**Kick-off: filter fan for switch cabinets**

Panel builders ask us for a mains fan with a filter that sits low in a cabinet wall and blows clean room air in, so that drives and power supplies stay cool. The air leaves through a separate outlet. We plan 20,000 a year.

**Fit**
- Cut-out 292 mm square, in sheet of 1 to 4 mm, up to 4.4 mm over the paint.
- One fitter installs it from the front without tools, then wires it from inside. Cabinets that are shaken need an extra, positive fixing.
- Front no larger than 360 mm square, standing no more than 12 mm off the wall. No more than 165 mm deep behind the wall's outer face.
- No more than 4.5 kg.

**Performance**
- At least 450 m³/h, blowing freely with a clean G3 mat.
- 230 V, 50 Hz, at most 90 W, running continuously.
- IP54 from outside, mat fitted.

**Safety**
- Fingers kept from moving parts to ISO 13857 on both sides, also with the mat out.
- Protection class I. Housing plastics to UL 94 V-0.

**Service**
- One person changes the mat from outside, without tools and with nothing to put down or hold.
- The front opens with a pull of 10 to 40 N, so that it neither rattles open nor needs a jerk.

**Our shop**
We are a moulding and light-metal shop. Our toolroom builds moulds with slides but no lifters, and our cutting press takes soft sheet up to 12 mm thick.

## Design

**What the numbers ask for**

450 m³/h is 0.125 m³/s. It has to cross a rain screen, a mat, a finger grid, the fan and a rear guard, all within 165 mm behind the wall. The wall load is small: 4.5 kg is 44 N. The harder demand is the sheet, which varies by 3.4 mm while the joint has to stay tight.

**Stacking the fan into 165 mm**

An ordinary motor behind the impeller is the simple layout. An external-rotor motor sits inside the impeller's hub instead, and 37 mm of its length then costs no depth. With the motor behind the hub, the 148 mm this design needs would grow to about 185 mm.

The fan could bolt straight to the filter tray. A 28 mm funnel goes between them, for two reasons. The 110 mm hub would otherwise shade the mat's middle. The hub's front is also only 31 mm behind the face of the finger grid. Without the funnel that would be 3 mm, and the grid's 9 mm bars would hit the hub.

From front to rear come a louvred cover, a tray that latches into the wall, the funnel, a cast fan frame and a guard. Everything behind the wall except the latches stays within 291 mm square, so the unit goes in fan first.

**Holding on to sheet from 1 to 4.4 mm**

Clamps with screws would need tools. One fixed snap ledge set for 4.4 mm would leave 3.4 mm of play on 1 mm sheet. The seal's gap would then open to 6.2 mm, and a 5.5 mm seal would no longer touch.

So each of four wings is slit into four tongues, with ledges 2.2, 3.1, 4.0 and 4.9 mm behind the wall's outer face. Those that clear the sheet spring out. A tongue is rooted at its rear, so bending it inward tips its ledge's outer edge toward the sheet. I estimate 0.36 mm at a bend of 2 mm, and 0.45 mm at 2.5 mm, with the neck's side play. A last ledge at 4.4 mm would therefore stay caught in the thickest cut-out, so each ledge stands 0.5 mm behind the thickest sheet it serves. With steps of 0.9 mm, the play never exceeds 0.9 + 0.5 = 1.4 mm. The wings stand on the side walls and the neck rests on the cut-out's lower edge, so no tongue carries the weight. They hold against the seal's push, and the lower ones also against the tilt from the fan's overhang.

A tongue is 1.5 mm thick and bends 2 mm. The shortest is bent 18.8 mm from its root: 1.5 × 1.5 × 2 / 18.8² = 1.3 % strain. With the neck's 0.5 mm side play all one way it is 1.6 %. The root is drawn without a radius, though, which raises the strain. It needs one, and a check against the grade's limit.

The seal is a foam bead 5.5 mm high. Ribs on the flange stop it at 2.8 mm, a squeeze of 49 %. With the full play its gap is 4.2 mm and it keeps 24 %, where a 5 mm bead would keep only 16 %. I estimate 150 N at the stop. On four ledges of 2 × 7.5 mm that is 150 / 60 = 2.5 MPa. The push also bends the tongues; their creep is to be worked out.

For shaken cabinets, four countersunk holes outside the seal take ST2.9 screws.

**Keeping rain out of a mould that must open**

Overlapping louvres block spray best, but they trap the tool. The 14 louvres here have a pitch of 21 mm and rise 20.4 mm toward the rear. The mould halves shut between them, and only a 0.6 mm line of sight is left. The clear passage is about 12 mm between louvres, so air passes at about 3 m/s. A spine down the middle halves their span.

Water behind the louvres leaves through four weep holes in the collar and two drains in front of the wall seal.

**Changing the mat with free hands**

A lift-off cover leaves the user holding it. This one hangs on four pivots along its bottom edge, so its own weight keeps it open. Two catches at the top hold it shut, each 1.2 mm behind a lug. Two stays with square barbs stop it at 30 degrees, which opens about 158 mm at the top, and the mat is drawn out upward.

The cover's collar presses the 12 mm mat to 10.2 mm at its rim, a squeeze of 15 %, against air slipping past. Twelve millimetres is also what the cutting press takes.

**Fingers on both sides**

For slots up to 8 mm wide, ISO 13857 asks for 20 mm of distance. The tray's grid has slots of 7.9 mm, and the nearest turning parts, the hub's screw heads, are 30 mm behind its face. The guard's slots are 8 mm wide, and the turning parts stay well in front of the guard: the rotor by 33 mm, the impeller by 42 mm.

**Moving the air**

The impeller is 246.4 mm across, with seven blades on a screw pitch of 180 mm. At 2,550 rpm that pitch advances 7.7 m/s. The flow needs 0.125 / 0.040 m² = 3.1 m/s through the annulus, and the difference is what builds pressure. The tips run 2.6 to 2.8 mm from the duct.

The blades are glass-filled PBT, moulded round a steel disc so that the screws clamp metal on the rotor.

**Materials and how each piece is made**

- **Cover, badge, tray and funnel** are PC-ABS V0, injection moulded. At 20,000 a year the moulds pay. The tray's inner lugs would need lifters, so its floor is open behind each lug. A foam gasket with four pads closes those windows and seals the funnel's joint.
- **The fan frame** is die-cast A380. A moulded frame would be lighter, but it would hold the motor's 50 W of loss and could not earth the guard. Walls carry draft, and seats and threads are masked before powder coating.
- **The guard** is 2 mm aluminium 5052, blanked, drawn to a crown and pierced. Steel of equal mass would be 0.7 mm thick and about an eighth as stiff.
- **The hub disc** is blanked from 1.5 mm galvanised steel.
- **Seal and gasket** are foamed as endless rings, without offcut. **The mat** is cut from polyester fleece.

Bought parts are the motor with its thermal switch, a 2.5 µF capacitor, a four-pole spring terminal block, brass M5 inserts, grommet, earth lug, leads, cable ties, washers and screws.

**Order of assembly**

1. Mould the impeller round its disc and balance it.
2. Fit grommet, motor, impeller, earth lug, capacitor and terminal block to the frame, and lay the leads. The fan can now be run alone.
3. Set inserts and gasket in the funnel. Glue the seal to the tray and screw the funnel on.
4. Screw the frame's ears to the inserts. The M5 screws go in from the side, and the key reaches them through 8 mm holes in the rear flange.
5. Screw on the guard and lay in the mat.
6. Hook the cover on, badge fitted, at 80 degrees and shut it.

**Check against the brief**

- **Cut-out and sheet:** met for the cut-out, with a neck of 291 mm, and for sheet of 1 to 4 mm. At 4.4 mm over the paint it isn't shown: the last ledge has 4.9 - 4.4 = 0.5 mm to drop behind the sheet and needs up to 0.45 mm. That leaves little for moulding tolerance, so that end is to be tested on moulded parts, and the last ledge moved back if it catches. With the neck pushed fully to one side, the far ledges hold 1.5 mm instead of 2.
- **Fitting without tools, extra fixing:** met by the wings and the four screw holes. The push needed is to be tested. The supply's clamps face the cabinet's inside.
- **Front:** met, 320 mm square against 360. It stands 8.9 mm off the wall, or 10.3 mm with the latch's full play, against 12.
- **Depth:** met, 148 mm behind the wall's outer face, against 165.
- **Mass:** met, 3.9 kg against 4.5.
- **Flow:** to be tested; I estimate 505 m³/h.
- **Power:** not shown. The motor is rated at 80 W of the 90 allowed, but with 50 W lost it gives about 30 W at the shaft, while I estimate that the blades want 33 W at 505 m³/h. The speed may settle a little lower, and the flow with it. Input and winding heat at that point have to be worked out; if too high, the blades' pitch must come down.
- **IP54:** to be tested. It depends on the mat being in place, on the gasket's pads over the floor windows and on the wall seal, which is to be tested at the latch's full play too. Any screws pierce the wall outside the seal, so their holes need sealing.
- **Fingers:** met at the tray, with 0.1 mm to spare on the slots. Not shown at the guard: its slots are drawn at the full 8 mm, and any wider they would need 80 mm of distance. They must be narrowed.
- **Class I:** the earth lug has a bare pad on the frame, and serrated washers bond the guard. Continuity is to be tested.
- **V-0:** open until the housing plastic's grade is named and its V-0 rating covers the thinnest walls, such as the 1.1 mm behind the flange's drains.
- **Mat change:** met; the cover stays on its pivots and holds itself open.
- **Opening pull:** to be tested; I estimate 18 to 27 N.
- **Continuous running:** to be tested. The four struts excite the blades at 4 × 42.5 = 170 Hz. I estimate the first blade mode at 290 to 360 Hz, so the second harmonic, 340 Hz, falls inside that range. This is the first thing to measure. If they meet, the frame needs five struts, which excite at 213 and 425 Hz, or the blades must be stiffened.

design.py (build123d, millimetres) builds the pieces and their assembly, and ends with product, the parts list, where each made piece names the folder of its shop programs. Its other words: bodies: what moves as one, the first standing still; joins: how the copies of a body hold; joints: a tree, each at 0 in the pose drawn; after: joints that move first; holds_by: the pair that keeps a setting, or hand, or load; stops: copies that meet at the end of a range; order: each copy with the way it comes from, and how far; show: about six seconds of the product at work; stands: false if it is held, hung or bolted down; mounted: what a wall, door or bench holds; along: threaded on before the wire is fixed; part_of: the larger machine; limbs: a latch, tab or flap that bends as part of its piece; yearly: how many are made in a year; spec: the ratings, loads, sizes and flows of such a product; turn: leaves its place by turning; tools: tool points with their payload; harnesses: wires and cables with their ends, holds and runs, cut to length. Part 1 of 2:

FILE: design.py
"""Snap-in filter fan for switch cabinets: 320 x 320 x 157, 230 V, 80 W.

In each piece z runs with the air, from the front to the rear, and y is up.
"""
from math import cos, pi, radians, tan

from build123d import *


SIZE, CLIP, DEPTH = 320, 6.5, 157
WALL, DRAFT, ROOT_R = 2.3, 1, 0.6
M4_CLEAR, M5_CLEAR = 4.5, 5.5
SLOPE = tan(radians(DRAFT))

# Cover
SKIRT, SKIRT_WALL, PANEL_STEP = 6.5, 2, 0.4
OPENING_X, OPENING_Y, BOW_R, BAND_X = 137, 138.5, 775, 124
RIBS, RIB_SPAN, RIB_W, RIB_H, RIB_MARGIN = 56, 276, 4.6, 0.5, 1.5
LOUVRES, LOUVRE_PITCH, TOP_LOUVRE = 14, 21, 128.5
LOUVRE_RISE, LOUVRE_BACK, LOUVRE_NOSE, LOUVRE_TAIL, LOUVRE_SAG = 20.4, 18.4, 1, 3.2, 0.5
LOUVRE_EDGES = [(TOP_LOUVRE - n * LOUVRE_PITCH, 0) for n in range(LOUVRES)]
COLLAR_WALL, COLLAR_Y, COLLAR_BACK, SPINE, SPINE_PROUD = 2.6, 140, 21.5, 2.6, 1.8
WEEP_W, WEEP_L, WEEP_Z = 14, 7, 14
GRIP_Y, GRIP_W, GRIP_H, GRIP_LEAN, GRIP_PROUD = 152.5, 38, 14, 81, 1.5
BADGE_W, BADGE_H, BADGE_T, BADGE_GAP = 29, 9.5, 1.5, 0.3
PEG_D, PEG_PITCH, PEG_PLAY = 3, 18, 0.3

# Hinge, catches and stays between cover and base
PIVOT_Y, PIVOT_Z, PIVOT_D, PIVOT_PLAY, END_PLAY = -157, 4.1, 3, 0.3, 0.8
HOOKS, HOOK_W, HOOK_R, CHEEK, NOTCH, OPEN = (80, 116), 16, 2.8, 10, 38, 30
PIVOTS = [(side * x, PIVOT_Y) for x in HOOKS for side in (1, -1)]
SKIRT_FOOT = PIVOT_Z + 0.5
ARM_X, LUG_X, LUG_W, LUG_T = 136.6, 136.9, 12, 2.9
CATCH_Y, CATCH_W, CATCH_T, CATCH_LUG, CATCH = 122, 10, 2, 25, 1.2
STAY_TOP, STAY_W, STAY_T, GUSSET, STAY_LUG, STAY, STAY_NOSE = -121, 18, 2.4, 13, 5.4, 2, 4.8
STAY_Y = STAY_TOP - STAY_W / 2
LUGS = [(CATCH_Y, CATCH_LUG), (STAY_TOP + LUG_W / 2 + 0.8, STAY_LUG)]
STAY_BARB = PIVOT_Z + (STAY_LUG - PIVOT_Z) / cos(radians(OPEN)) + (STAY_TOP - PIVOT_Y) * tan(radians(OPEN))

# Base: the neck fits the trade's cut-out of 292 x 292, in sheet of 1 to 4
CUT_OUT, NECK, NECK_BACK = 292, 291, 34
FLANGE_FRONT, FLANGE_BACK, FLANGE_HALF, FLANGE_FOOT, SEAT = 2.5, 4.6, 157.5, 153.5, 7.4
FLOOR = NECK_BACK - WALL
SHEETS = (1.7, 2.6, 3.5, 4.4)  # thickest sheet, with its paint, for each tongue of a wing
DROP = 0.5  # clearance behind that sheet; a bent tongue tips its ledge's edge up to 0.45 toward it
TONGUE_W, TONGUE_T, TONGUE_ROOT, TONGUE_LEAN, TONGUE_KNEE, SLIT, LEDGE = 7.5, 1.5, 143.5, 3, 20, 1.3, 2
WING_Y, RECESS_X, RECESS_WALL = 109.5, 141.2, 1.6  # room for a wing to bend into
SCREW_GRID, SCREW_HOLE, SCREW_SINK, SCREW_PAD = (sum(HOOKS), 308, 2, 2), 3.2, 5.6, 6
WINDOW_W, WINDOW_L = 4, LUG_W + 2
DRAIN_X, DRAIN_W, DRAIN_DEPTH = 30, 24, 1
PORT, PORT_R = 260, 55
GRID_RINGS, GRID_PITCH, GRID_W, GRID_BAR_H, GRID_RING_H, EYE_BORE = 15, 10.2, 2.6, 9, 6, 26
GRID_BAR_X, EYE_R, SPRUE_D = 7 * GRID_PITCH, 4 * GRID_PITCH, 4.5
BOSS_PITCH, BOSS_D, BOSS_H, BOSS_HOLE = 250, 8.8, 11.5, 3.4
SEAL_X, SEAL_Y, SEAL_R, SEAL_W, SEAL_T, STOP_RIB = CUT_OUT + 2 * LEDGE + 1, CUT_OUT, 2, 5, 5.5, 1.5
MAT, MAT_END, MAT_SIDE = 285, 258, 100
MAT_T = 12

# Carrier
CARRIER, FUNNEL_H, FUNNEL_WALL, SPIGOT_H = 290, 28, 2, 4
GASKET, GASKET_R, GASKET_W, GASKET_T, GASKET_LAND, GROOVE, GROOVE_PLAY = 276, 5, 4, 3, 3, 2, 0.5
POST_GRID, POST_D, POST_BORE_L = (100, 266, 2, 2), 13, 23.2
INSERT_D, INSERT_L, INSERT_HEAD, INSERT_HEAD_T = 6.4, 9.5, 8.7, 1.3
POST_H = FUNNEL_H - INSERT_HEAD_T

# Fan frame
FAN_FRONT, FAN_DEPTH, FAN_SIDE, FAN_CLIP, FAN_FLANGE = NECK_BACK + FUNNEL_H, 80, 283, 4, 3.5
FLANGE_Z = FAN_DEPTH - FAN_FLANGE
DUCT_R, WAIST_R, FLARE_R, THROAT = 128.9, 129.6, 135, 65
INLET_R, THROAT_R, OUTLET_R = 126.4, 125.1, 132.5
SPIGOT_R = INLET_R - 0.4
STRUT_W, SEAT_R, SEAT_T, SEAT_BORE = 4.5, 42, 3.5, 20
PAD_D, PAD_H, PAD_DROP, EARTH_PAD = 9.6, 4, 13, 1
EAR_W, EAR_T, DRIVER_HOLE, GUARD_GRID = 14, 4, 8, (140, 266, 2, 2)
TIE_EYES, CABLE_EYE, TIE_EYE_W, TIE_HOLE = [(-20, 132), (20, 132), (70, 115)], (-28, 133, 52), 11, 4.5
TERMINAL_ANGLE, TERMINAL_R, TERMINAL_SHIFT, TERMINAL_Z = 135, 137, 12, 28
LEAD_ANGLE, LEAD_Z, EARTH_AT, CAPACITOR_AT = 45, 57, (84, 126), (124, 95)

# Guard
GUARD, GUARD_T, GUARD_CORNER, GUARD_BEND, GUARD_RIM = 283, 2, 10, 2, 3.7
GUARD_Y = FAN_FRONT + FAN_DEPTH + PAD_H
CROWN_R, CROWN_TOP_R, CROWN = 135, 42, DEPTH - GRIP_PROUD - GUARD_Y - GUARD_T
SLOT_RINGS, SLOT_R, SLOT_PITCH, SLOT_W, SPOKES, SPOKE_W = 8, 52, 10.5, 8, 16, 4

# Impeller
DISC_R, DISC_T, KEY_R, KEY_D, VENT_R, VENT_D = 53, 1.5, 49.2, 3, 40, 9
HUB_R, HUB_WALL, HUB_H, RIM_R, RIM_T = 55, 2.5, 37, 46.5, 1.5
HUB_FRONT, STAR_R, STAR_W = -DISC_T - HUB_WALL, 14, 10
BLADES, TIP_R, BLADE_PITCH, BLADE_Z = 7, 123.2, 180, 20
BLADE_ROWS = [(44, 60, 4.6), (64, 75, 3.8), (84, 95, 2.9), (104, 120, 2.1), (126, 160, 1.4)]  # radius, camber radius, thickness
LEADING = [(46, -18), (84, -20), (121, -31)]  # sickle edges, from root to tip
TRAILING = [(46, 18), (88, 22), (125, 14)]

# Bought units
ROTOR_D, ROTOR_L, ROTOR_EDGE, MOTOR_L, STATOR_L, SHAFT_D, MOTOR_PCD, MOTOR_THREAD = 92, 46, 6, 60, 13, 8, 58, 9
DISC_HOLES = [(MOTOR_PCD / 2, 4, M4_CLEAR), (VENT_R, 4, VENT_D), (KEY_R, 2 * BLADES, KEY_D)]
POLES, POLE_PITCH, TERMINAL_L, TERMINAL_H, ENTRY_Z, ENTRY_PITCH, TERMINAL_FOOT = 4, 11, 30, 18, 7, 4.4, 10.5
CAP_L, CAP_H, CAP_T, CAP_HOLE_X, CAP_EAR = 37, 28, 17, 24.5, 2.5
GROMMET_HOLE, GROMMET_BORE, GROMMET_D, GROMMET_BEAD, GROMMET_T = 10, 6, 14, 11.6, 4.4
WASHER_T, M5_WASHER_T = 0.5, 0.6  # serrated and wave washers are drawn pressed flat
RING_TERMINAL_HOLE = 4.3  # hole in the ring
RING_TERMINAL_B = 8  # ring's outer diameter
RING_TERMINAL_T = 0.75  # ring thickness
RING_TERMINAL_F = 7  # from the stud's axis to the sleeve
RING_TERMINAL_H = 10  # sleeve length
RING_TERMINAL_BARREL = 3.3  # barrel's outer diameter; its bore is BARREL - 2 T
RING_TERMINAL_BARRELL = 4.8  # barrel length
RING_TERMINAL_SLEEVE = 4.3  # sleeve diameter before crimping

UP = (Align.CENTER, Align.CENTER, Align.MIN)
DOWN = (Align.CENTER, Align.CENTER, Align.MAX)
TERMINAL_SEAT = Rot(Z=TERMINAL_ANGLE) * Location(Plane((TERMINAL_R, -TERMINAL_SHIFT, TERMINAL_Z), (0, -1, 0), (1, 0, 0)))
GROMMET_SEAT = Rot(Z=LEAD_ANGLE) * Location(Plane((WAIST_R, 0, LEAD_Z), (0, -1, 0), (1, 0, 0)))
CAPACITOR_SEAT = Pos(*CAPACITOR_AT, FLANGE_Z) * Rot(180, 0, 90) * Pos(-CAP_HOLE_X, 0)


def clipped(side, clip, z):
    """A square with clipped corners."""
    with BuildSketch(Plane.XY.offset(z)) as square:
        Rectangle(side, side)
        chamfer(square.vertices(), clip)
    return square.sketch


def bowed(x, y, z0, z1, taper):
    """A block with bowed sides, x and y from the middle at z0, that narrows by taper degrees."""
    with BuildPart() as block:
        with BuildSketch(Plane.XY.offset(z0)):
            Rectangle(SIZE, 2 * y)
        extrude(amount=z1 - z0, taper=taper)
        for side in (1, -1):
            with Locations(Pos(side * (x - BOW_R), 0, z0) * Rot(Z=90)):
                Cone(BOW_R, BOW_R - (z1 - z0) * tan(radians(taper)), z1 - z0, align=UP, mode=Mode.INTERSECT)
    return block.part


def room_over_louvres():
    """The air on the weather side of the louvres."""
    with BuildPart() as room:
        with BuildSketch(mode=Mode.PRIVATE) as cell:
            with BuildLine():
                nose, top = (LOUVRE_NOSE, PANEL_STEP), (LOUVRE_RISE, LOUVRE_BACK)
                SagittaArc(nose, top, LOUVRE_SAG)
                Polyline(top, (LOUVRE_PITCH, PANEL_STEP), (LOUVRE_PITCH, -2), (0, -2), (0, PANEL_STEP), nose)
            make_face()
        with BuildSketch(Plane.YZ):
            with Locations(*LOUVRE_EDGES):
                add(cell.sketch)
        extrude(amount=SIZE / 2, both=True)
        add(bowed(OPENING_X, OPENING_Y, -1, COLLAR_BACK, DRAFT), mode=Mode.INTERSECT)
    return room.part


def room_under_louvres():
    """The air between the louvres and the mat."""
    with BuildPart() as room:
        with BuildSketch(mode=Mode.PRIVATE) as cell:
            with BuildLine():
                drip, tail, below = (0.2, WALL), (LOUVRE_RISE - LOUVRE_TAIL, LOUVRE_BACK), LOUVRE_RISE - LOUVRE_PITCH
                SagittaArc(drip, tail, LOUVRE_SAG)
                Polyline(tail, (LOUVRE_RISE, LOUVRE_BACK), (LOUVRE_RISE, FLOOR), (below, FLOOR),
                         (below, LOUVRE_BACK), (0, PANEL_STEP), drip)
            make_face()
        with BuildSketch(Plane.YZ):
            with Locations(*LOUVRE_EDGES):
                add(cell.sketch)
        extrude(amount=SIZE / 2, both=True)
        inside = bowed(OPENING_X + 0.6, COLLAR_Y - WALL, 0, COLLAR_BACK + 2, DRAFT)
        add(Pos(Z=COLLAR_BACK + 1) * Rot(Y=180) * inside, mode=Mode.INTERSECT)
        with BuildSketch():  # a spine ties the louvres together and holds the mat's middle
            Rectangle(SPINE, SIZE)
        extrude(amount=COLLAR_BACK + 1, taper=DRAFT / 2, mode=Mode.SUBTRACT)
    return room.part


def cover_arm(y, width, thick, end, barb, gusset=0, slant=0):
    """A springy arm on a thicker foot, with the barb's outline (x, z) on its outer face"""
    top, low = y + width / 2, y - width / 2
    with BuildPart() as arm:
        with BuildSketch(Plane.XZ.offset(-top)):
            Polygon((ARM_X - thick - 0.4, -SKIRT), (ARM_X, -SKIRT), *barb, (ARM_X, end), (ARM_X - thick, end), align=None)
        extrude(amount=2 * width, dir=(0, 1, tan(radians(slant))), both=True)
        with BuildSketch(Plane.YZ):
            Polygon((low - 0.3, WALL), (top + gusset + 0.3, WALL), (top, end - 4), (top, end), (low, end), align=None)
        extrude(amount=SIZE / 2, mode=Mode.INTERSECT)
        with BuildSketch(Plane((ARM_X, y, WALL))):
            Rectangle(2 * (barb[-1][0] - ARM_X) + 0.2, width + 0.4)
        extrude(amount=SKIRT - WALL, taper=DRAFT)
    return arm.part


def make_cover():
    """The louvred front. It hangs on four pivots and tilts open; its collar pinches the mat."""
    with BuildPart() as band:
        with BuildSketch(Plane.YZ.offset(BAND_X + 0.2)):
            with BuildLine():
                arc = SagittaArc((-RIB_W / 2, 0), (RIB_W / 2, 0), -RIB_H)
                Line(arc @ 1, arc @ 0)
            make_face()
        rib = extrude(amount=SIZE / 2 - BAND_X - 0.8, dir=(1, 0, 0), mode=Mode.PRIVATE)
        with GridLocations(0, RIB_SPAN / RIBS, 1, RIBS):
            add(rib)
        add(bowed(OPENING_X + RIB_MARGIN, SIZE / 2, -1, 1, DRAFT), mode=Mode.SUBTRACT)
    with BuildPart() as fittings:
        with BuildSketch(*[Plane.YZ.offset(x) for x in HOOKS]):  # hooks; the base's flange keeps them on up to 65 degrees
            with Locations((PIVOT_Y, PIVOT_Z)):
                Circle(HOOK_R)
                Rectangle(HOOK_R, HOOK_R, align=(Align.MIN, Align.MAX))
            with Locations((PIVOT_Y - PIVOT_PLAY / 2, PIVOT_Z)):
                Circle((PIVOT_D + PIVOT_PLAY) / 2, mode=Mode.SUBTRACT)
                Rectangle(HOOK_R, PIVOT_D + PIVOT_PLAY, align=(Align.MAX, Align.CENTER), mode=Mode.SUBTRACT)
            with Locations((PIVOT_Y - PIVOT_D / 2, PIVOT_Z)):
                Rectangle(HOOK_R, 2 * HOOK_R, align=(Align.MAX, Align.CENTER), mode=Mode.SUBTRACT)
        extrude(amount=HOOK_W / 2, both=True)
        ramp = [(ARM_X, CATCH_LUG + ARM_X - LUG_X), (LUG_X + CATCH, CATCH_LUG + CATCH)]
        add(cover_arm(CATCH_Y, CATCH_W, CATCH_T, CATCH_LUG + 5, ramp))  # a pull on the grip bends the catch past its lug
        barb = [(ARM_X, STAY_BARB), (LUG_X + STAY, STAY_BARB), (LUG_X + STAY, STAY_BARB + 0.5)]
        add(cover_arm(STAY_Y, STAY_W, STAY_T, STAY_BARB + STAY_NOSE, barb, GUSSET, OPEN))  # a square stop; pressed in, it frees the cover
    with BuildPart() as cover:
        extrude(clipped(SIZE, CLIP, SKIRT), -SKIRT, taper=DRAFT)
        extrude(clipped(SIZE - 2 * SKIRT_WALL, CLIP - 1, SKIRT), WALL - SKIRT, taper=DRAFT, mode=Mode.SUBTRACT)
        fillet(cover.edges().group_by(Axis.Z)[1], ROOT_R)
        Box(2 * BAND_X, SIZE, PANEL_STEP, align=UP, mode=Mode.SUBTRACT)  # the side bands stand proud of the middle
        with PolarLocations(0, 2):
            add(band.part)
        add(bowed(OPENING_X + COLLAR_WALL, COLLAR_Y, WALL, COLLAR_BACK, DRAFT / 2))
        add(room_over_louvres(), mode=Mode.SUBTRACT)
        add(room_under_louvres(), mode=Mode.SUBTRACT)
        with Locations(*[(x, -COLLAR_Y, WEEP_Z) for x, _ in PIVOTS]):  # weep holes behind the lowest louvre
            Box(WEEP_W, 2 * COLLAR_WALL, WEEP_L, mode=Mode.SUBTRACT)
        with BuildSketch(Plane.XY.offset(COLLAR_BACK)):  # the spine's back
            Rectangle(SPINE - 0.4, 2 * OPENING_Y)
        extrude(amount=SPINE_PROUD, taper=DRAFT)
        with BuildSketch(Plane.XY.offset(PANEL_STEP)):  # grip, with the badge's pocket
            with Locations((0, GRIP_Y)):
                Trapezoid(GRIP_W, GRIP_H, GRIP_LEAN)
        extrude(amount=-PANEL_STEP - GRIP_PROUD, taper=25)
        with Locations((0, GRIP_Y, -GRIP_PROUD)):
            Box(BADGE_W + 2 * BADGE_GAP, BADGE_H + 2 * BADGE_GAP, BADGE_T, align=UP, mode=Mode.SUBTRACT)
            with GridLocations(PEG_PITCH, 0, 2, 1):
                Hole(PEG_D / 2, SKIRT)
        with Locations((0, -SIZE / 2, SKIRT_FOOT)):  # the skirt's foot clears the cabinet as it tilts
            Box(SIZE, 2 * HOOK_R, SKIRT, align=UP, mode=Mode.SUBTRACT)
        with Locations((0, SIZE / 2, WALL), *[(x, -SIZE / 2, WALL) for x, _ in PIVOTS]):  # finger notch and drains
            Box(NOTCH, 2 * SKIRT_WALL + 0.6, SKIRT, align=UP, mode=Mode.SUBTRACT)
        add(fittings.part)
        mirror(fittings.part, Plane.YZ)
    return cover.part


def make_badge():
    with BuildPart() as badge:
        with BuildSketch():
            Rectangle(BADGE_W, BADGE_H)
        extrude(amount=-BADGE_T, taper=2 * DRAFT)
        with GridLocations(PEG_PITCH, 0, 2, 1):
            Cylinder((PEG_D - PEG_PLAY) / 2, WALL, align=UP)
        chamfer(badge.edges().group_by(Axis.Z)[-1], 0.3)
    return badge.part


def at_corners(part):
    """A feature and its mirror images in the other three quarters."""
    pair = [part, part.mirror(Plane.YZ)]
    return pair + [p.mirror(Plane.XZ) for p in pair]


def neck_room():
    half, narrow = NECK / 2 - WALL, RECESS_X - RECESS_WALL
    with BuildPart() as room:
        with BuildSketch(Plane.XY.offset(FLANGE_FRONT)):
            Polygon((0, 0), (half, 0), (half, WING_Y - 5), (narrow, WING_Y - 2), (narrow, half), (0, half), align=None)
            mirror(about=Plane.YZ)
            mirror(about=Plane.XZ)
        extrude(amount=FLOOR - FLANGE_FRONT, dir=(0, 0, 1), taper=DRAFT * 0.6)
        fillet(room.edges().group_by(Axis.Z)[-1], ROOT_R)
    return room.part


def wing_recess():
    with BuildPart() as recess:
        with BuildSketch(Plane.XZ.offset(-CUT_OUT / 2)):
            with Locations((RECESS_X, FLANGE_BACK)):
                Rectangle(SEAL_X / 2 - RECESS_X, FLOOR - FLANGE_BACK, align=Align.MIN)
        extrude(amount=CUT_OUT / 2 - WING_Y, taper=DRAFT * 0.55)
    return recess.part


def lug_windows():
    """The mould has no lifters, so the floor is open behind each lug, under a pad of the gasket"""
    with BuildPart() as windows:
        for y, z in LUGS:
            with BuildSketch(Plane.XY.offset(z)):
                with Locations((LUG_X, y)):
                    Rectangle(RECESS_X - RECESS_WALL - LUG_X, LUG_W, align=(Align.MIN, Align.CENTER))
            with BuildSketch(Plane.XY.offset(NECK_BACK)):
                with Locations((GASKET / 2, y)):
                    Rectangle(WINDOW_W, WINDOW_L)
            loft()
        mirror(about=Plane.YZ)
    return windows.part


def on_tongue(z, out=0):
    """The point (x, z) of a tongue's inner face, or one further out."""
    return TONGUE_ROOT + (FLOOR - z) * tan(radians(TONGUE_LEAN)) + out, z


def wing():
    """Tongues that shorten toward the corner. Those that clear the sheet spring out until their noses meet the cut edge,
    and the longest of them props the unit against the sheet's back with its whole ledge"""
    edge, nose = CUT_OUT / 2, SEAT + 0.4
    with BuildPart() as tongues:
        for n, sheet in enumerate(SHEETS):
            ledge = SEAT + sheet + DROP
            with BuildSketch(Plane.XZ.offset(-WING_Y - (n + 1) * (TONGUE_W + SLIT))):
                Polygon(on_tongue(FLOOR), on_tongue(nose), (edge, nose), (edge, ledge), (edge + LEDGE, ledge), (edge + LEDGE, ledge + 0.6),
                        on_tongue(TONGUE_KNEE, TONGUE_T), on_tongue(FLOOR, TONGUE_T), align=None)
            extrude(amount=TONGUE_W)
    return tongues.part


def make_base():
    """The tray that latches into the cabinet wall and holds the mat."""
    with BuildPart() as grid:  # backs the mat; slots under 8 keep fingers from the impeller (ISO 13857)
        with BuildSketch(Plane.XZ):
            with Locations(*[(n * GRID_PITCH, FLOOR + GRID_RING_H / 2) for n in range(1, GRID_RINGS + 1)]):
                Trapezoid(WALL, GRID_RING_H, 90 - DRAFT)
        revolve()
        with BuildSketch(Plane.XY.offset(FLOOR)):
            Rectangle(NECK, GRID_W)
            with GridLocations(GRID_BAR_X, 0, 3, 1):
                Rectangle(GRID_W, NECK)
        extrude(amount=GRID_BAR_H, taper=DRAFT)
        with BuildSketch(Plane.XY.offset(FLOOR)):
            Circle(EYE_R)
            Circle(EYE_BORE, mode=Mode.SUBTRACT)
            Rectangle(EYE_BORE * 0.75, EYE_R + EYE_BORE, mode=Mode.SUBTRACT)
        extrude(amount=WALL)
        with BuildSketch(Plane.XY.offset(FLOOR)):  # the bars' ends slope clear of the funnel
            RectangleRounded(PORT + 6, PORT + 6, PORT_R + 3)
        extrude(amount=GRID_BAR_H, taper=55, mode=Mode.INTERSECT)
    with BuildPart() as base:
        with BuildSketch(Plane.XY.offset(FLANGE_FRONT)):  # flange
            add(clipped(2 * FLANGE_HALF, CLIP - 1, 0))
            with Locations((0, -FLANGE_FOOT)):
                Rectangle(SIZE, CLIP, align=(Align.CENTER, Align.MAX), mode=Mode.SUBTRACT)
            with Locations((0, FLANGE_FOOT)):  # room behind the cover's finger notch
                Rectangle(NOTCH, CLIP, align=(Align.CENTER, Align.MIN), mode=Mode.SUBTRACT)
        extrude(amount=FLANGE_BACK - FLANGE_FRONT)
        with BuildSketch(Plane.XY.offset(FLANGE_FRONT)):  # ribs round the seal, the pivots' cheeks and pads stop on the cabinet
            with GridLocations(0, 2 * FLANGE_FOOT - STOP_RIB, 1, 2):
                Rectangle(2 * ARM_X, STOP_RIB)
            with GridLocations(2 * FLANGE_FOOT - STOP_RIB + SEAL_X - SEAL_Y, 0, 2, 1):
                Rectangle(STOP_RIB, 2 * WING_Y - 4)
            with Locations(*PIVOTS):
                with GridLocations(HOOK_W + CHEEK + END_PLAY, 0, 2, 1):
                    Rectangle(CHEEK, -PIVOT_Y - FLANGE_FOOT, align=(Align.CENTER, Align.MIN))
            with GridLocations(*SCREW_GRID):
                Rectangle(SCREW_PAD, SCREW_PAD)
        extrude(amount=SEAT - FLANGE_FRONT)
        with Locations(*[(x, y, PIVOT_Z) for x, y in PIVOTS]):
            Cylinder(PIVOT_D / 2, HOOK_W + 2 * CHEEK + END_PLAY, rotation=(0, 90, 0))
        with Locations(-Plane.XY.offset(FLANGE_FRONT)):  # for the fitter's ST2.9 screws, where the cabinet is shaken
            with GridLocations(*SCREW_GRID):
                CounterSinkHole(SCREW_HOLE / 2, SCREW_SINK / 2, SEAT, 90)
        with BuildSketch(Plane.XY.offset(FLANGE_BACK)):
            Rectangle(NECK, NECK)
        extrude(amount=NECK_BACK - FLANGE_BACK, taper=DRAFT)
        add([neck_room(), *at_corners(wing_recess())], mode=Mode.SUBTRACT)
        add(at_corners(wing()))
        with Locations(*[(x, -NECK / 2, FLANGE_FRONT) for x in (-DRAIN_X, DRAIN_X)]):  # drains in front of the seal
            Box(DRAIN_W, SIZE - NECK, DRAIN_DEPTH, align=UP, mode=Mode.SUBTRACT)
        for y, z in LUGS:  # for the catches and stays
            with BuildSketch(Plane.XY.offset(z)):
                with Locations((LUG_X + LUG_T / 2, y), (-LUG_X - LUG_T / 2, y)):
                    Rectangle(LUG_T, LUG_W)
            extrude(amount=-LUG_T)
        add(lug_windows(), mode=Mode.SUBTRACT)
        with BuildSketch(Plane.XY.offset(FLOOR)):
            RectangleRounded(PORT, PORT, PORT_R)
        extrude(amount=WALL, mode=Mode.SUBTRACT)
        add(grid.part)
        with Locations((0, 0, FLOOR)):  # the sprue's stub
            Cone(SPRUE_D / 2 + 0.2, SPRUE_D / 2, WALL + BOSS_H, align=UP)
        with Locations((0, 0, NECK_BACK)):
            with GridLocations(BOSS_PITCH, BOSS_PITCH, 2, 2):
                Cone(BOSS_D / 2, BOSS_D / 2 - BOSS_H * SLOPE, BOSS_H, align=UP)
                Cylinder(BOSS_HOLE / 2, BOSS_H, align=UP, mode=Mode.SUBTRACT)
    return base.part


def make_seal():
    """Drawn free; the cabinet wall squeezes it 24 to 49 %, with about 60 to 150 N"""
    with BuildPart() as seal:
        with BuildSketch():
            RectangleRounded(SEAL_X + 2 * SEAL_W, SEAL_Y + 2 * SEAL_W, SEAL_R + SEAL_W)
            RectangleRounded(SEAL_X, SEAL_Y, SEAL_R, mode=Mode.SUBTRACT)
        extrude(amount=SEAL_T)
        fillet(seal.edges().group_by(Axis.Z)[-1], 0.4 * SEAL_W)
    return seal.part


def gasket_track(grow, height, dome):
    """A ring round the port with a pad over each of the base's windows, grown all round."""
    land = GASKET_LAND + grow
    with BuildPart() as track:
        with BuildSketch():
            for width, mode in ((GASKET_W + 2 * grow, Mode.ADD), (-GASKET_W - 2 * grow, Mode.SUBTRACT)):
                RectangleRounded(GASKET + width, GASKET + width, GASKET_R + width / 2, mode=mode)
            with Locations(*[(side * GASKET / 2, y) for y, _ in LUGS for side in (1, -1)]):
                RectangleRounded(WINDOW_W + 2 * land, WINDOW_L + 2 * land, GROOVE + grow / 4)
        extrude(amount=height)
        fillet(track.edges().group_by(Axis.Z)[-1], dome)
    return track.part


def gasket_groove():
    return gasket_track(GROOVE_PLAY, GROOVE, GROOVE_PLAY - 0.1)


def make_gasket():
    """Seals the carrier to the base. Drawn free; in its groove it is squeezed by a third"""
    return gasket_track(0, GASKET_T, 0.4 * GASKET_W)


def make_filter_mat():
    """It fills the tray; its corners are cut back for the wings, catches and stays"""
    with BuildPart() as mat:
        with BuildSketch():
            Polygon((0, 0), (MAT / 2, 0), (MAT / 2, MAT_SIDE / 2), (MAT_END / 2, MAT / 2), (0, MAT / 2), align=None)
            mirror(about=Plane.YZ)
            mirror(about=Plane.XZ)
        extrude(amount=MAT_T, dir=(0, 0, 1))
    return mat.part


def funnel(grow, z0, radius, z1):
    """From the base's port, grown all round, to a circle."""
    flat, corner, sweep = PORT / 2 - PORT_R, PORT_R + grow, 28
    side = [Edge.make_line((flat + corner, -flat, z0), (flat + corner, flat, z0)),
            Edge.make_circle(corner, Plane((flat, flat, z0)), 0, 90)]
    arcs = [Edge.make_circle(radius, Plane((0, 0, z1)), a, b) for a, b in ((-sweep, sweep), (sweep, 90 - sweep))]
    return Solid.make_loft([Wire([e.rotate(Axis.Z, 90 * n) for n in range(4) for e in quarter]) for quarter in (side, arcs)], True)


def funnel_room():
    return funnel(0, 0, DUCT_R - FUNNEL_WALL, FUNNEL_H - WALL)


def make_carrier():
    """The funnel from the base to the fan"""
    with BuildPart() as carrier:
        with BuildSketch():
            RectangleRounded(CARRIER, CARRIER, 3)
        extrude(amount=WALL)
        add(gasket_track(GROOVE - 0.2, WALL + GROOVE - 0.5, 1.2))  # a ridge behind the gasket's groove
        add(funnel(FUNNEL_WALL, WALL, DUCT_R, FUNNEL_H))
        with Locations((0, 0, FUNNEL_H)):  # spigot in the duct
            Cone(SPIGOT_R, SPIGOT_R - 0.2, SPIGOT_H, align=UP)
        with GridLocations(*POST_GRID):  # posts; the heads of their inserts lie level with the funnel's rim
            Cone(POST_D / 2 + POST_H * SLOPE, POST_D / 2, POST_H, align=UP)
            with Locations((0, 0, POST_H)):
                Cylinder(INSERT_D / 2, INSERT_L, align=DOWN, mode=Mode.SUBTRACT)
                Cone(INSERT_D / 2 - 0.5, INSERT_D / 2 - 0.1, POST_BORE_L, align=DOWN, mode=Mode.SUBTRACT)
        add(funnel_room(), mode=Mode.SUBTRACT)
        with Locations((0, 0, FUNNEL_H - WALL)):
            Cone(SPIGOT_R - FUNNEL_WALL, SPIGOT_R - FUNNEL_WALL + 0.2, WALL + SPIGOT_H, align=UP, mode=Mode.SUBTRACT)
        with GridLocations(BOSS_PITCH, BOSS_PITCH, 2, 2):  # cups over the base's bosses
            r = BOSS_D / 2 + 0.4
            Cone(r + FUNNEL_WALL, r + FUNNEL_WALL - (BOSS_H + WALL) * SLOPE, BOSS_H + WALL, align=UP)
            Cone(r, r - BOSS_H * SLOPE, BOSS_H, align=UP, mode=Mode.SUBTRACT)
            Hole(2.4, FUNNEL_H)
        add(gasket_groove(), mode=Mode.SUBTRACT)
    return carrier.part


def terminal_pad():
    with BuildPart() as pad:  # two bosses with cross ribs stand upright on the duct
        for x in (-POLE_PITCH, POLE_PITCH):
            for width, length, spread in ((7, 7, PAD_DROP), (2.5, TERMINAL_L - 2, 0)):
                with BuildSketch(Plane(TERMINAL_SEAT * Pos(x))):
                    Rectangle(width, length)
                with BuildSketch(Plane(TERMINAL_SEAT * Pos(x - PAD_DROP + spread / 2, 0, -PAD_DROP))):
                    Rectangle(width + spread + 1.5, length + 1.5)
                loft(ruled=True)
        Cylinder(INLET_R + 1, FAN_DEPTH, align=UP, mode=Mode.SUBTRACT)
    return pad.part


def duct_ears():
    """Four ears at the inlet carry the fan; three eyes take the leads' ties, and one the supply cable's"""
    with BuildPart() as ears:
        with BuildSketch(Plane.XY.offset(EAR_T)):
            for x, y, _ in [p.position for p in GridLocations(*POST_GRID).local_locations]:
                SlotCenterPoint((x, y * 0.9), (x, y), EAR_W)
            for x, y in TIE_EYES:
                SlotCenterPoint((x, y * 0.9), (x, y), TIE_EYE_W)
        extrude(amount=-EAR_T, taper=3)
        x, y, z = CABLE_EYE
        with BuildSketch(Plane.XZ.offset(TIE_EYE_W - y)):
            with Locations((x, z)):
                RectangleRounded(TIE_EYE_W + 2, EAR_T + 1, 1.5)
        extrude(amount=-1.5 * TIE_EYE_W, taper=3)
        Cylinder(INLET_R + 1, FAN_DEPTH, align=UP, mode=Mode.SUBTRACT)
        with GridLocations(*POST_GRID):
            Cone(M5_CLEAR / 2 + 0.2, M5_CLEAR / 2, EAR_T, align=UP, mode=Mode.SUBTRACT)
        with Locations(*TIE_EYES):
            Cone(TIE_HOLE / 2 + 0.2, TIE_HOLE / 2, EAR_T, align=UP, mode=Mode.SUBTRACT)
    return ears.part


def fan_frame_casting():
    with BuildPart() as spider:  # four struts and the motor's seat
        with BuildSketch(Plane.XY.offset(THROAT)):
            with PolarLocations(0, 2, LEAD_ANGLE, 180):
                Rectangle(2 * FLARE_R, STRUT_W)
        extrude(amount=FLANGE_Z - THROAT, taper=3)
        with Locations((0, 0, THROAT)):
            Cone(THROAT_R + 1, OUTLET_R, FAN_DEPTH - THROAT, align=UP, mode=Mode.INTERSECT)
            Cone(SEAT_R, SEAT_R - 0.6, FLANGE_Z - THROAT, align=UP)
            Cone(SEAT_BORE / 2 + 0.2, SEAT_BORE / 2 + 0.5, SEAT_T, align=UP, mode=Mode.SUBTRACT)
            with PolarLocations(MOTOR_PCD / 2, 4):
                Cone(M4_CLEAR / 2, M4_CLEAR / 2 + 0.2, SEAT_T, align=UP, mode=Mode.SUBTRACT)
        with Locations((0, 0, THROAT + SEAT_T)):
            Cone(SEAT_R - 3.6, SEAT_R - 3, FLANGE_Z - THROAT - SEAT_T, align=UP, mode=Mode.SUBTRACT)
        fillet(spider.edges().filter_by(lambda e: abs(e.center().Z - THROAT - SEAT_T) < 0.01).sort_by(SortBy.LENGTH)[-1], 1.5)
    with BuildPart() as frame:
        extrude(clipped(FAN_SIDE, FAN_CLIP, FLANGE_Z), FAN_FLANGE, taper=1.5)
        Hole(FLARE_R, FAN_DEPTH)
        with BuildSketch(Plane.XZ):  # the duct flares into the flange
            with BuildLine():
                Polyline((THROAT_R, THROAT), (INLET_R, 0), (DUCT_R, 0), (WAIST_R, THROAT))
                SagittaArc((WAIST_R, THROAT), (FLARE_R, FLANGE_Z), 1.3)
                Polyline((FLARE_R, FLANGE_Z), (FLARE_R, FAN_DEPTH), (OUTLET_R, FAN_DEPTH))
                SagittaArc((THROAT_R, THROAT), (OUTLET_R, FAN_DEPTH), 1.7)
            make_face()
        revolve()
        add([spider.part, terminal_pad(), duct_ears()])
        with Locations((0, 0, FAN_DEPTH)):  # pads under the guard, a driver's way to the ears, and bosses for two threads
            with GridLocations(*GUARD_GRID):
                Cone(PAD_D / 2, PAD_D / 2 - 0.3, PAD_H, align=UP)
            with GridLocations(*POST_GRID):
                Cone(DRIVER_HOLE / 2, DRIVER_HOLE / 2 + 0.2, FAN_FLANGE, align=DOWN, mode=Mode.SUBTRACT)
            with Locations(EARTH_AT, CAPACITOR_AT):
                Cone(PAD_D / 2, PAD_D / 2 - 0.3, PAD_H - 0.7, align=UP)
        with Locations((*EARTH_AT, FLANGE_Z)):  # bare pad for the earth lug
            Cone(PAD_D / 2 - 0.2, PAD_D / 2, EARTH_PAD, align=DOWN)
    return frame.part


def make_fan_frame():
    with BuildPart() as frame:
        add(fan_frame_casting())
        with Locations((0, 0, FAN_DEPTH)):
            with Locations(EARTH_AT, CAPACITOR_AT):
                Hole(4 / 2, 2 * PAD_H)  # M4
            with GridLocations(*GUARD_GRID):
                Hole(4 / 2, 2 * PAD_H)  # M4; these screws and their serrated washers earth the guard
        with Locations(CABLE_EYE):
            Hole(TIE_HOLE / 2, EAR_T)
        with Locations(TERMINAL_SEAT):
            with GridLocations(2 * POLE_PITCH, 0, 2, 1):
                Hole(3 / 2, 6)  # M3
                Hole(2.5 / 2, 8)
        with Locations(GROMMET_SEAT):
            Hole(GROMMET_HOLE / 2, 2 * GROMMET_T)
    return frame.part


def guard_form(grow, depth):
    """The inside of the crowned pan, grown by a thickness, down to a depth."""
    side = GUARD - 2 * GUARD_T + 2 * grow
    with BuildPart() as form:
        with BuildSketch(Plane.XY.offset(grow)):
            RectangleRounded(side, side, GUARD_CORNER - GUARD_T + grow)
        extrude(amount=-depth - grow)
        fillet(form.edges().group_by(Axis.Z)[-1], GUARD_BEND + grow)
        with Locations((0, 0, grow)):
            Cone(CROWN_R, CROWN_TOP_R, CROWN, align=UP)
    return form.part


def guard_slots():
    with BuildSketch() as slots:
        for ring in range(SLOT_RINGS):
            r = SLOT_R + ring * SLOT_PITCH
            end = (SLOT_W + SPOKE_W) / 2 / radians(r)
            with BuildLine(mode=Mode.PRIVATE):
                arc = CenterArc((0, 0), r, end, 360 / SPOKES - 2 * end)
            with PolarLocations(0, SPOKES):
                SlotArc(arc, SLOT_W)
    return slots.sketch


def make_guard():
    with BuildPart() as guard:
        add(guard_form(GUARD_T, GUARD_RIM))
        add(guard_form(0, GUARD_RIM), mode=Mode.SUBTRACT)
        extrude(guard_slots(), 2 * CROWN, both=True, mode=Mode.SUBTRACT)
        with GridLocations(*GUARD_GRID):
            Hole(M4_CLEAR / 2, CROWN)
    return guard.part


def make_impeller_hub():
    """The steel disc that the screws clamp to the rotor. The impeller is moulded through its rim; its vents cool the rotor"""
    with BuildPart() as hub:
        Cylinder(DISC_R, DISC_T, align=DOWN)
        Hole(SEAT_BORE / 2)
        for radius, count, d in DISC_HOLES:
            with PolarLocations(radius, count):
                Hole(d / 2)
    return hub.part


def blade_sheet(front, back):
    """A cambered screw surface of one pitch, from front to back thicknesses behind its middle."""
    with BuildPart() as sheet:
        for radius, camber, thick in BLADE_ROWS:
            middle = [Vector(y, BLADE_Z + y * BLADE_PITCH / (2 * pi * radius) + y * y / (2 * camber)) for y in (-HUB_H, 0, HUB_H)]
            with BuildSketch(Plane.YZ.offset(radius)):
                with BuildLine():
                    faces = [Spline(*[p + (0, side * thick) for p in middle]) for side in (front, back)]
                    for end in (0, 1):
                        Line(faces[0] @ end, faces[1] @ end)
                make_face()
        loft()
    return sheet.part


def blade_form(front, back):
    with BuildPart() as form:
        with BuildSketch():
            with BuildLine():
                ThreePointArc(*LEADING)
                ThreePointArc(*TRAILING)
                Line(LEADING[0], TRAILING[0])
                Line(LEADING[2], TRAILING[2])
            make_face()
        extrude(amount=SIZE, dir=(0, 0, 1))
        add(blade_sheet(front, back), mode=Mode.INTERSECT)
    return form.part


def make_impeller():
    """Seven twisted sickles on a ring that stands clear of the rotor"""
    lean = (HUB_H - HUB_FRONT) * SLOPE * 0.6
    with BuildPart() as blade:
        with Locations((0, 0, HUB_FRONT)):  # behind a blade the ring's draft runs the other way
            Cone(HUB_R + lean + 0.2, HUB_R + 0.2, HUB_H - HUB_FRONT, align=UP, rotation=(0, 0, 180))
        add(blade_form(0, HUB_H), mode=Mode.INTERSECT)
        add(blade_form(-0.5, 0.5))
        Cylinder(TIP_R, SIZE, rotation=(0, 0, 180), mode=Mode.INTERSECT)
    with BuildPart() as impeller:
        with Locations((0, 0, HUB_FRONT)):
            Cone(HUB_R - lean, HUB_R, HUB_H - HUB_FRONT, align=UP, rotation=(0, 0, 180))
        fillet(impeller.edges().sort_by(Axis.Z)[0], RIM_T)
        with PolarLocations(0, BLADES):
            add(blade.part)
        with Locations((0, 0, RIM_T)):
            Cone(HUB_R - HUB_WALL - lean, HUB_R - HUB_WALL + lean, 2 * HUB_H, align=UP, rotation=(0, 0, 180), mode=Mode.SUBTRACT)
        with BuildSketch(Plane.XY.offset(HUB_FRONT)):  # four spokes lead the melt from the middle
            Circle(RIM_R)
            Circle(STAR_R, mode=Mode.SUBTRACT)
            with PolarLocations(0, 2, 45, 180):
                Rectangle(2 * HUB_R, STAR_W, mode=Mode.SUBTRACT)
        extrude(amount=HUB_WALL, mode=Mode.SUBTRACT)
        with Locations((0, 0, -DISC_T)):
            Cylinder(RIM_R, HUB_H, align=UP, mode=Mode.SUBTRACT)
        add(make_impeller_hub(), mode=Mode.SUBTRACT)
    return impeller.part


def make_motor_stator():
    with BuildPart() as stator:
        Cylinder(SEAT_R, STATOR_L, align=DOWN)
        Cylinder(SEAT_BORE / 2 - 0.05, 2, align=UP)
        Hole(SHAFT_D / 2, STATOR_L)
        with PolarLocations(MOTOR_PCD / 2, 4):
            Hole(4 / 2, MOTOR_THREAD)  # M4
    return stator.part


def make_motor_rotor():
    with BuildPart() as rotor:
        Cylinder(ROTOR_D / 2, ROTOR_L, align=UP)
        fillet(rotor.edges().sort_by(Axis.Z)[0], ROTOR_EDGE)
        Cylinder(SEAT_BORE / 2 - 0.05, DISC_T - 0.3, align=DOWN)
        Cylinder(SHAFT_D / 2 - 0.02, MOTOR_L, align=UP)
        with PolarLocations(MOTOR_PCD / 2, 4):
            Hole(4 / 2, MOTOR_THREAD)  # M4
    return rotor.part


def make_terminal_contacts():
    with BuildPart() as contacts:
        with Locations((0, 0, ENTRY_Z)):
            with GridLocations(POLE_PITCH, 0, POLES, 1):
                Box(2, TERMINAL_L - 12, 4)
                with GridLocations(0, TERMINAL_L - 16, 1, 2):
                    Box(7, 6, 4)
    return contacts.part


def make_terminal_block():
    """Poles L, N, Z and PE. The capacitor lies between Z and N; the supply's 6 A fuse is the cabinet's."""
    half = TERMINAL_L / 2
    with BuildPart() as block:
        with BuildSketch(Plane.YZ):
            with BuildLine():
                Polyline((-half, TERMINAL_H), (-half, 0), (half, 0), (half, TERMINAL_H - 4))
                Spline((half, TERMINAL_H - 4), (0, TERMINAL_H - 3), (-half, TERMINAL_H), tangents=[(-1, 0), (-1, 0)])
            make_face()
        extrude(amount=POLES * POLE_PITCH / 2, both=True)
        add(make_terminal_contacts(), mode=Mode.SUBTRACT)
        with GridLocations(POLE_PITCH, 0, POLES, 1):
            with Locations((0, 0, ENTRY_Z)):  # two wires a side
                with GridLocations(ENTRY_PITCH, TERMINAL_L, 2, 2):
                    Cylinder(1.8, 10, rotation=(90, 0, 0), mode=Mode.SUBTRACT)
        with Locations((0, 0, TERMINAL_H - 5.5)):  # sunk push buttons that open the clamps
            with GridLocations(8.5, 17, POLES, 2):
                Box(5.5, 8, TERMINAL_H, align=UP, mode=Mode.SUBTRACT)
        with Locations((0, 0, TERMINAL_H)):
            with GridLocations(2 * POLE_PITCH, 0, 2, 1):
                CounterBoreHole(1.7, 3.7, TERMINAL_H - TERMINAL_FOOT)
    return block.part


def make_capacitor():
    with BuildPart() as capacitor:
        Box(CAP_L, CAP_H, CAP_T, align=UP)
        fillet(capacitor.edges().filter_by(Axis.Y), 1)
        with BuildSketch():
            with Locations((CAP_HOLE_X - 2, 0)):
                RectangleRounded(14, 12, 4)
            with Locations((CAP_HOLE_X, 0)):
                Circle(4.3 / 2, mode=Mode.SUBTRACT)
        extrude(amount=CAP_EAR)
    return capacitor.part


def make_grommet():
    with BuildPart() as grommet:
        Cylinder(GROMMET_D / 2, 2, align=UP)
        with Locations((0, 0, -GROMMET_T)):
            Cone(GROMMET_HOLE / 2 - 0.3, GROMMET_BEAD / 2, 2, align=DOWN)
        Cylinder(GROMMET_HOLE / 2, GROMMET_T, align=DOWN)
        Hole(GROMMET_BORE / 2)
    return grommet.part


def make_ring_terminal_terminal():
    with BuildPart() as terminal:
        with BuildSketch():
            Circle(RING_TERMINAL_B / 2)
            with Locations((RING_TERMINAL_F / 2 - 0.1, 0)):
                Rectangle(RING_TERMINAL_F - 0.2, 0.85 * RING_TERMINAL_BARREL)  # the neck, which runs into the barrel
            Circle(RING_TERMINAL_HOLE / 2, mode=Mode.SUBTRACT)
        extrude(amount=RING_TERMINAL_T)
        with BuildSketch(Plane.YZ.offset(RING_TERMINAL_F - 0.8)):
            with Locations((0, RING_TERMINAL_BARREL / 2)):
                Circle(RING_TERMINAL_BARREL / 2)
                Circle(RING_TERMINAL_BARREL / 2 - RING_TERMINAL_T, mode=Mode.SUBTRACT)
        extrude(amount=RING_TERMINAL_BARRELL)
    return terminal.part


def make_ring_terminal_sleeve():
    with BuildPart() as sleeve:
        with BuildSketch(Plane.YZ.offset(RING_TERMINAL_F)):
            with Locations((0, RING_TERMINAL_BARREL / 2)):
                Circle(RING_TERMINAL_SLEEVE / 2)
                Circle(RING_TERMINAL_BARREL / 2 + 0.03, mode=Mode.SUBTRACT)
        extrude(amount=RING_TERMINAL_H)
        fillet(sleeve.edges().filter_by(GeomType.CIRCLE).group_by(Axis.X)[-1].sort_by(SortBy.RADIUS)[-1], 0.2)
    return sleeve.part


def make_ring(outside, bore, length, align=DOWN):
    with BuildPart() as ring:
        Cylinder(outside / 2, length, align=align)
        Hole(bore / 2)
    return ring.part


def make_insert():
    """Drawn at the size of its hole; the knurl is 7.1 across"""
    with BuildPart() as insert:
        Cylinder(INSERT_HEAD / 2, INSERT_HEAD_T, align=UP)
        Cylinder(INSERT_D / 2, INSERT_L, align=DOWN)
        Hole(5 / 2)  # M5
    return insert.part


def make_screw(d, length, head, high, point=0.4):
    """A pan head screw with a cross recess."""
    with BuildPart() as screw:
        Cylinder(head / 2, high, align=UP)
        fillet(screw.edges().sort_by(Axis.Z)[-1], high / 2)
        Cylinder(d / 2, length, align=DOWN)
        chamfer(screw.edges().sort_by(Axis.Z)[0], point)
        with BuildSketch(Plane.XY.offset(high)):
            Rectangle(d, d / 4)
            Rectangle(d / 4, d)
        extrude(amount=-high * 0.6, mode=Mode.SUBTRACT)
    return screw.part


def make_cap_screw(d, length, head, key):
    with BuildPart() as screw:
        Cylinder(head / 2, d, align=UP)
        Cylinder(d / 2, length, align=DOWN)
        with BuildSketch(Plane.XY.offset(d)):
            RegularPolygon(key / 2, 6, major_radius=False)
        extrude(amount=-d / 2, mode=Mode.SUBTRACT)
    return screw.part


def at_depth(y):
    """Stands a piece on the fan's axis, y behind the front face."""
    return Location(Plane((0, y, SIZE / 2), (-1, 0, 0), (0, 1, 0)))


def spot(place, x=0, y=0, z=0):
    return [round(v, 2) for v in (place * Pos(x, y, z)).position]


def way(place, x=0, y=0, z=0):
    return [round(v, 4) for v in (place * Pos(x, y, z)).position - place.position]

FRONT, FUNNEL, FAN = at_depth(0), at_depth(NECK_BACK), at_depth(FAN_FRONT)
STATOR, ROTOR = FAN * Pos(Z=THROAT), FAN * Pos(Z=THROAT - MOTOR_L)
TERMINAL, CAPACITOR, GROMMET = FAN * TERMINAL_SEAT, FAN * CAPACITOR_SEAT, FAN * GROMMET_SEAT
EARTH = FAN * Pos(*EARTH_AT, FLANGE_Z - EARTH_PAD) * Rot(Y=180)
LEADS = FAN * Rot(Z=LEAD_ANGLE) * Pos(Z=LEAD_Z)

if __name__ == "__main__":
    lock_washer, fan_washer = make_ring(8, 4.3, WASHER_T, UP), make_ring(10, 5.3, M5_WASHER_T, UP)
    capacitor_washer, block_washer = make_ring(9, 4.3, WASHER_T, UP), make_ring(7, 3.2, WASHER_T, UP)
    short_screw, motor_screw, fan_screw = make_screw(4, 8, 8, 3.1), make_screw(4, 10, 8, 3.1), make_cap_screw(5, 16, 8.5, 4)
    carrier_screw, terminal_screw = make_screw(4.2, 13, 8, 3.5, 1.6), make_screw(3, 16, 5.6, 2.4)
    insert, posts, on_washer = make_insert(), GridLocations(*POST_GRID), Pos(Z=WASHER_T)
    guard_seats = [at_depth(GUARD_Y + GUARD_T) * p for p in GridLocations(*GUARD_GRID)]
    motor_seats = [STATOR * Pos(Z=SEAT_T) * p for p in PolarLocations(MOTOR_PCD / 2, 4)]
    hub_seats = [ROTOR * Pos(Z=-DISC_T) * p * Rot(X=180) for p in PolarLocations(MOTOR_PCD / 2, 4)]
    block_seats = [TERMINAL * Pos(x, 0, TERMINAL_FOOT) for x in (-POLE_PITCH, POLE_PITCH)]
    ear, lug = CAPACITOR * Pos(CAP_HOLE_X, 0, CAP_EAR), EARTH * Pos(Z=RING_TERMINAL_T)
    assembly = Compound(children=[
        FRONT * make_base(),  # Base-1
        FRONT * make_cover(),  # Cover-1
        FRONT * Pos(0, GRIP_Y, BADGE_T - GRIP_PROUD) * make_badge(),  # Badge-1
        at_depth(FLANGE_BACK) * make_seal(),  # Seal-1
        at_depth(FLOOR - MAT_T) * make_filter_mat(),  # Filter mat-1
        FUNNEL * Pos(Z=GROOVE) * Rot(Y=180) * make_gasket(),  # Gasket-1
        FUNNEL * make_carrier(),  # Carrier-1
        *[FUNNEL * Pos(Z=BOSS_H + WALL) * p * carrier_screw for p in GridLocations(BOSS_PITCH, BOSS_PITCH, 2, 2)],  # Carrier screw
        *[FUNNEL * Pos(Z=POST_H) * p * insert for p in posts],  # Insert
        FAN * make_fan_frame(),  # Fan frame-1
        STATOR * make_motor_stator(),  # Motor stator-1
        ROTOR * make_motor_rotor(),  # Motor rotor-1
        *[p * lock_washer for p in motor_seats],  # Motor washer
        *[p * on_washer * motor_screw for p in motor_seats],  # Motor screw
        ROTOR * make_impeller_hub(),  # Impeller hub-1
        ROTOR * make_impeller(),  # Impeller-1
        *[p * lock_washer for p in hub_seats],  # Hub washer
        *[p * on_washer * short_screw for p in hub_seats],  # Hub screw
        *[FAN * Pos(Z=EAR_T) * p * fan_washer for p in posts],  # Fan washer
        *[FAN * Pos(Z=EAR_T + M5_WASHER_T) * p * fan_screw for p in posts],  # Fan screw
        at_depth(GUARD_Y) * make_guard(),  # Guard-1
        *[p * lock_washer for p in guard_seats],  # Guard washer
        *[p * on_washer * motor_screw for p in guard_seats],  # Guard screw
        TERMINAL * make_terminal_block(),  # Terminal block-1
        TERMINAL * make_terminal_contacts(),  # Terminal contacts-1
        *[p * block_washer for p in block_seats],  # Block washer
        *[p * on_washer * terminal_screw for p in block_seats],  # Block screw
        CAPACITOR * make_capacitor(),  # Capacitor-1
        ear * capacitor_washer,  # Capacitor washer-1
        ear * on_washer * short_screw,  # Capacitor screw-1
        GROMMET * make_grommet(),  # Grommet-1
        EARTH * make_ring_terminal_terminal(),  # Earth lug-1
        EARTH * make_ring_terminal_sleeve(),  # Lug sleeve-1
        lug * lock_washer,  # Earth washer-1
        lug * on_washer * short_screw,  # Earth screw-1
    ])


def copies(name, count):
    return [f"{name}-{n + 1}" for n in range(count)]


def screwed(name, count, side, travel):
    """The two steps that fit washers and their screws."""
    return [{"put": copies(f"{name} {part}", count), "from": side, "travel": travel} for part in ("washer", "screw")]


def clamps(**wires):
    """Wire ends at the terminal block's front, each as (pole, side); the supply goes in at its rear."""
    pins = {net: spot(TERMINAL, (pole - (POLES - 1) / 2) * POLE_PITCH + side * ENTRY_PITCH / 2, TERMINAL_L / 2, ENTRY_Z)
            for net, (pole, side) in wires.items()}
    return {"on": "Terminal block-1", "by": "spring", "at": list(pins.values())[1], "out": FORE, "pins": pins}


def eye_tie(x, y):
    """A cable tie through an eye and round its outer web."""
    out = 1 + TIE_HOLE / 2 / y
    return {"tie": "Fan frame-1", "at": spot(FAN, x * out, y * out, EAR_T + 2.6), "along": way(FAN, -1, x / y)}


MOTOR = "external-rotor capacitor motor 230 V 50 Hz 80 W, 2550 rpm, d 92 x 60, with ball bearings, thermal switch and 450 mm leads"
BLOCK = "spring-clamp terminal block, 4 poles, 2.5 mm2, 450 V, 24 A"
LUG = "crimp ring terminal M4, red, 0.5-1.5 mm2"
ZINC = {"material": "zinc steel", "finish": "zinc steel"}
FOAM = {"material": "foam", "finish": "dark grey foam"}  # soft skinned polyurethane, 14 kPa at 25 %
HOUSING = {"material": "PC-ABS V0", "finish": "#26272b plastic"}
FORE, AFT = [0, -1, 0], [0, 1, 0]
WINGS = {"top left wing": (1, 1), "top right wing": (-1, 1), "bottom left wing": (1, -1), "bottom right wing": (-1, -1)}
WING_BEND, WING_PIVOT = 7.6, FLOOR - 0.2
MOTOR_HOLES = [p.position for p in PolarLocations(MOTOR_PCD / 2, 4)]

product = {
    "name": "Enclosure filter fan",
    "yearly": 20000,
    "pieces": {
        "Base": {"folder": "base", **HOUSING},
        "Cover": {"folder": "cover", **HOUSING},
        "Badge": {"folder": "badge", **HOUSING},
        "Carrier": {"folder": "carrier", **HOUSING},
        "Seal": {"folder": "seal", **FOAM},
        "Gasket": {"folder": "gasket", **FOAM},
        "Filter mat": {"folder": "filter_mat", "material": "felt", "finish": "grey felt"},  # G3 polyester fleece
        "Fan frame": {"folder": "fan_frame", "material": "aluminium A380", "finish": "black paint"},
        "Impeller hub": {"folder": "impeller_hub", "material": "galvanised steel DX51D", "finish": "zinc steel"},
        "Impeller": {"folder": "impeller", "material": "PBT-GF30 V0", "finish": "black plastic"},
        "Guard": {"folder": "guard", "material": "aluminium 5052-H32", "finish": "aluminium"},
        "Motor stator": {"bought": MOTOR, "material": "aluminium, steel and copper", "finish": "aluminium", "grams": 650,
                         "threads": [{"male": False, "d": 4, "pitch": 0.7, "from": p, "to": p - (0, 0, MOTOR_THREAD)} for p in MOTOR_HOLES]},
        "Motor rotor": {"bought": MOTOR, "material": "steel", "finish": "black paint", "grams": 450,
                        "threads": [{"male": False, "d": 4, "pitch": 0.7, "from": p, "to": p + (0, 0, MOTOR_THREAD)} for p in MOTOR_HOLES]},
        "Terminal block": {"bought": BLOCK, "material": "PA6 V0", "finish": "#ece6d2 plastic", "grams": 16},
        "Terminal contacts": {"bought": BLOCK, "material": "copper, tinned", "finish": "tin", "grams": 8},
        "Capacitor": {"bought": "film run capacitor 2.5 uF 450 V with ear and 350 mm leads", "material": "abs filled with film and resin",
                      "finish": "black plastic", "grams": 24},
        "Grommet": {"bought": "push-in rubber grommet for a 10 mm hole, bore 6, walls to 4.4", "material": "rubber", "finish": "black rubber", "grams": 1},
        "Earth lug": {"bought": LUG, "material": "copper, tinned", "finish": "tin", "grams": 0.56},
        "Lug sleeve": {"bought": LUG, "material": "pvc", "finish": "red plastic", "grams": 0.08},
        **{f"{name} washer": {"bought": "serrated lock washer M4, DIN 6798 A", **ZINC, "grams": 0.2} for name in ("Motor", "Hub", "Guard", "Earth")},
        "Fan washer": {"bought": "serrated lock washer M5, DIN 6798 A", **ZINC, "grams": 0.3},
        "Capacitor washer": {"bought": "DIN137 M4"},
        "Block washer": {"bought": "DIN137 M3"},
        "Insert": {"bought": "headed heat-set insert M5 x 9.5 for a 6.4 hole, head 8.7 x 1.3", "material": "brass", "finish": "brass", "grams": 1.6,
                   "threads": [{"male": False, "d": 5, "pitch": 0.8, "from": [0, 0, INSERT_HEAD_T], "to": [0, 0, -INSERT_L]}]},
        "Carrier screw": {"bought": "TAPPING 4.2x13"},
        "Fan screw": {"bought": "ISO4762 M5x16", "finish": "zinc steel"},
        "Guard screw": {"bought": "ISO7045 M4x10"},
        "Motor screw": {"bought": "ISO7045 M4x10"},
        "Hub screw": {"bought": "ISO7045 M4x8"},
        "Capacitor screw": {"bought": "ISO7045 M4x8"},
        "Earth screw": {"bought": "ISO7045 M4x8"},
        "Block screw": {"bought": "ISO7045 M3x16"},
    },
    "bodies": {
        "housing": ["Base-1"],
        "cover": ["Cover-1", "Badge-1"],
        "impeller": ["Motor rotor-1", "Impeller hub-1", "Impeller-1", *copies("Hub washer", 4), *copies("Hub screw", 4)],
    },
    "joins": [
        ["Badge-1", "Cover-1", "glue"],
        ["Seal-1", "Base-1", "glue"],
        ["Gasket-1", "Carrier-1", "glue"],
        ["Grommet-1", "Fan frame-1", "snap"],
        *[[name, "Carrier-1", "press"] for name in copies("Insert", 4)],  # knurled and melted in
        ["Impeller-1", "Impeller hub-1", "overmould"],
    ],
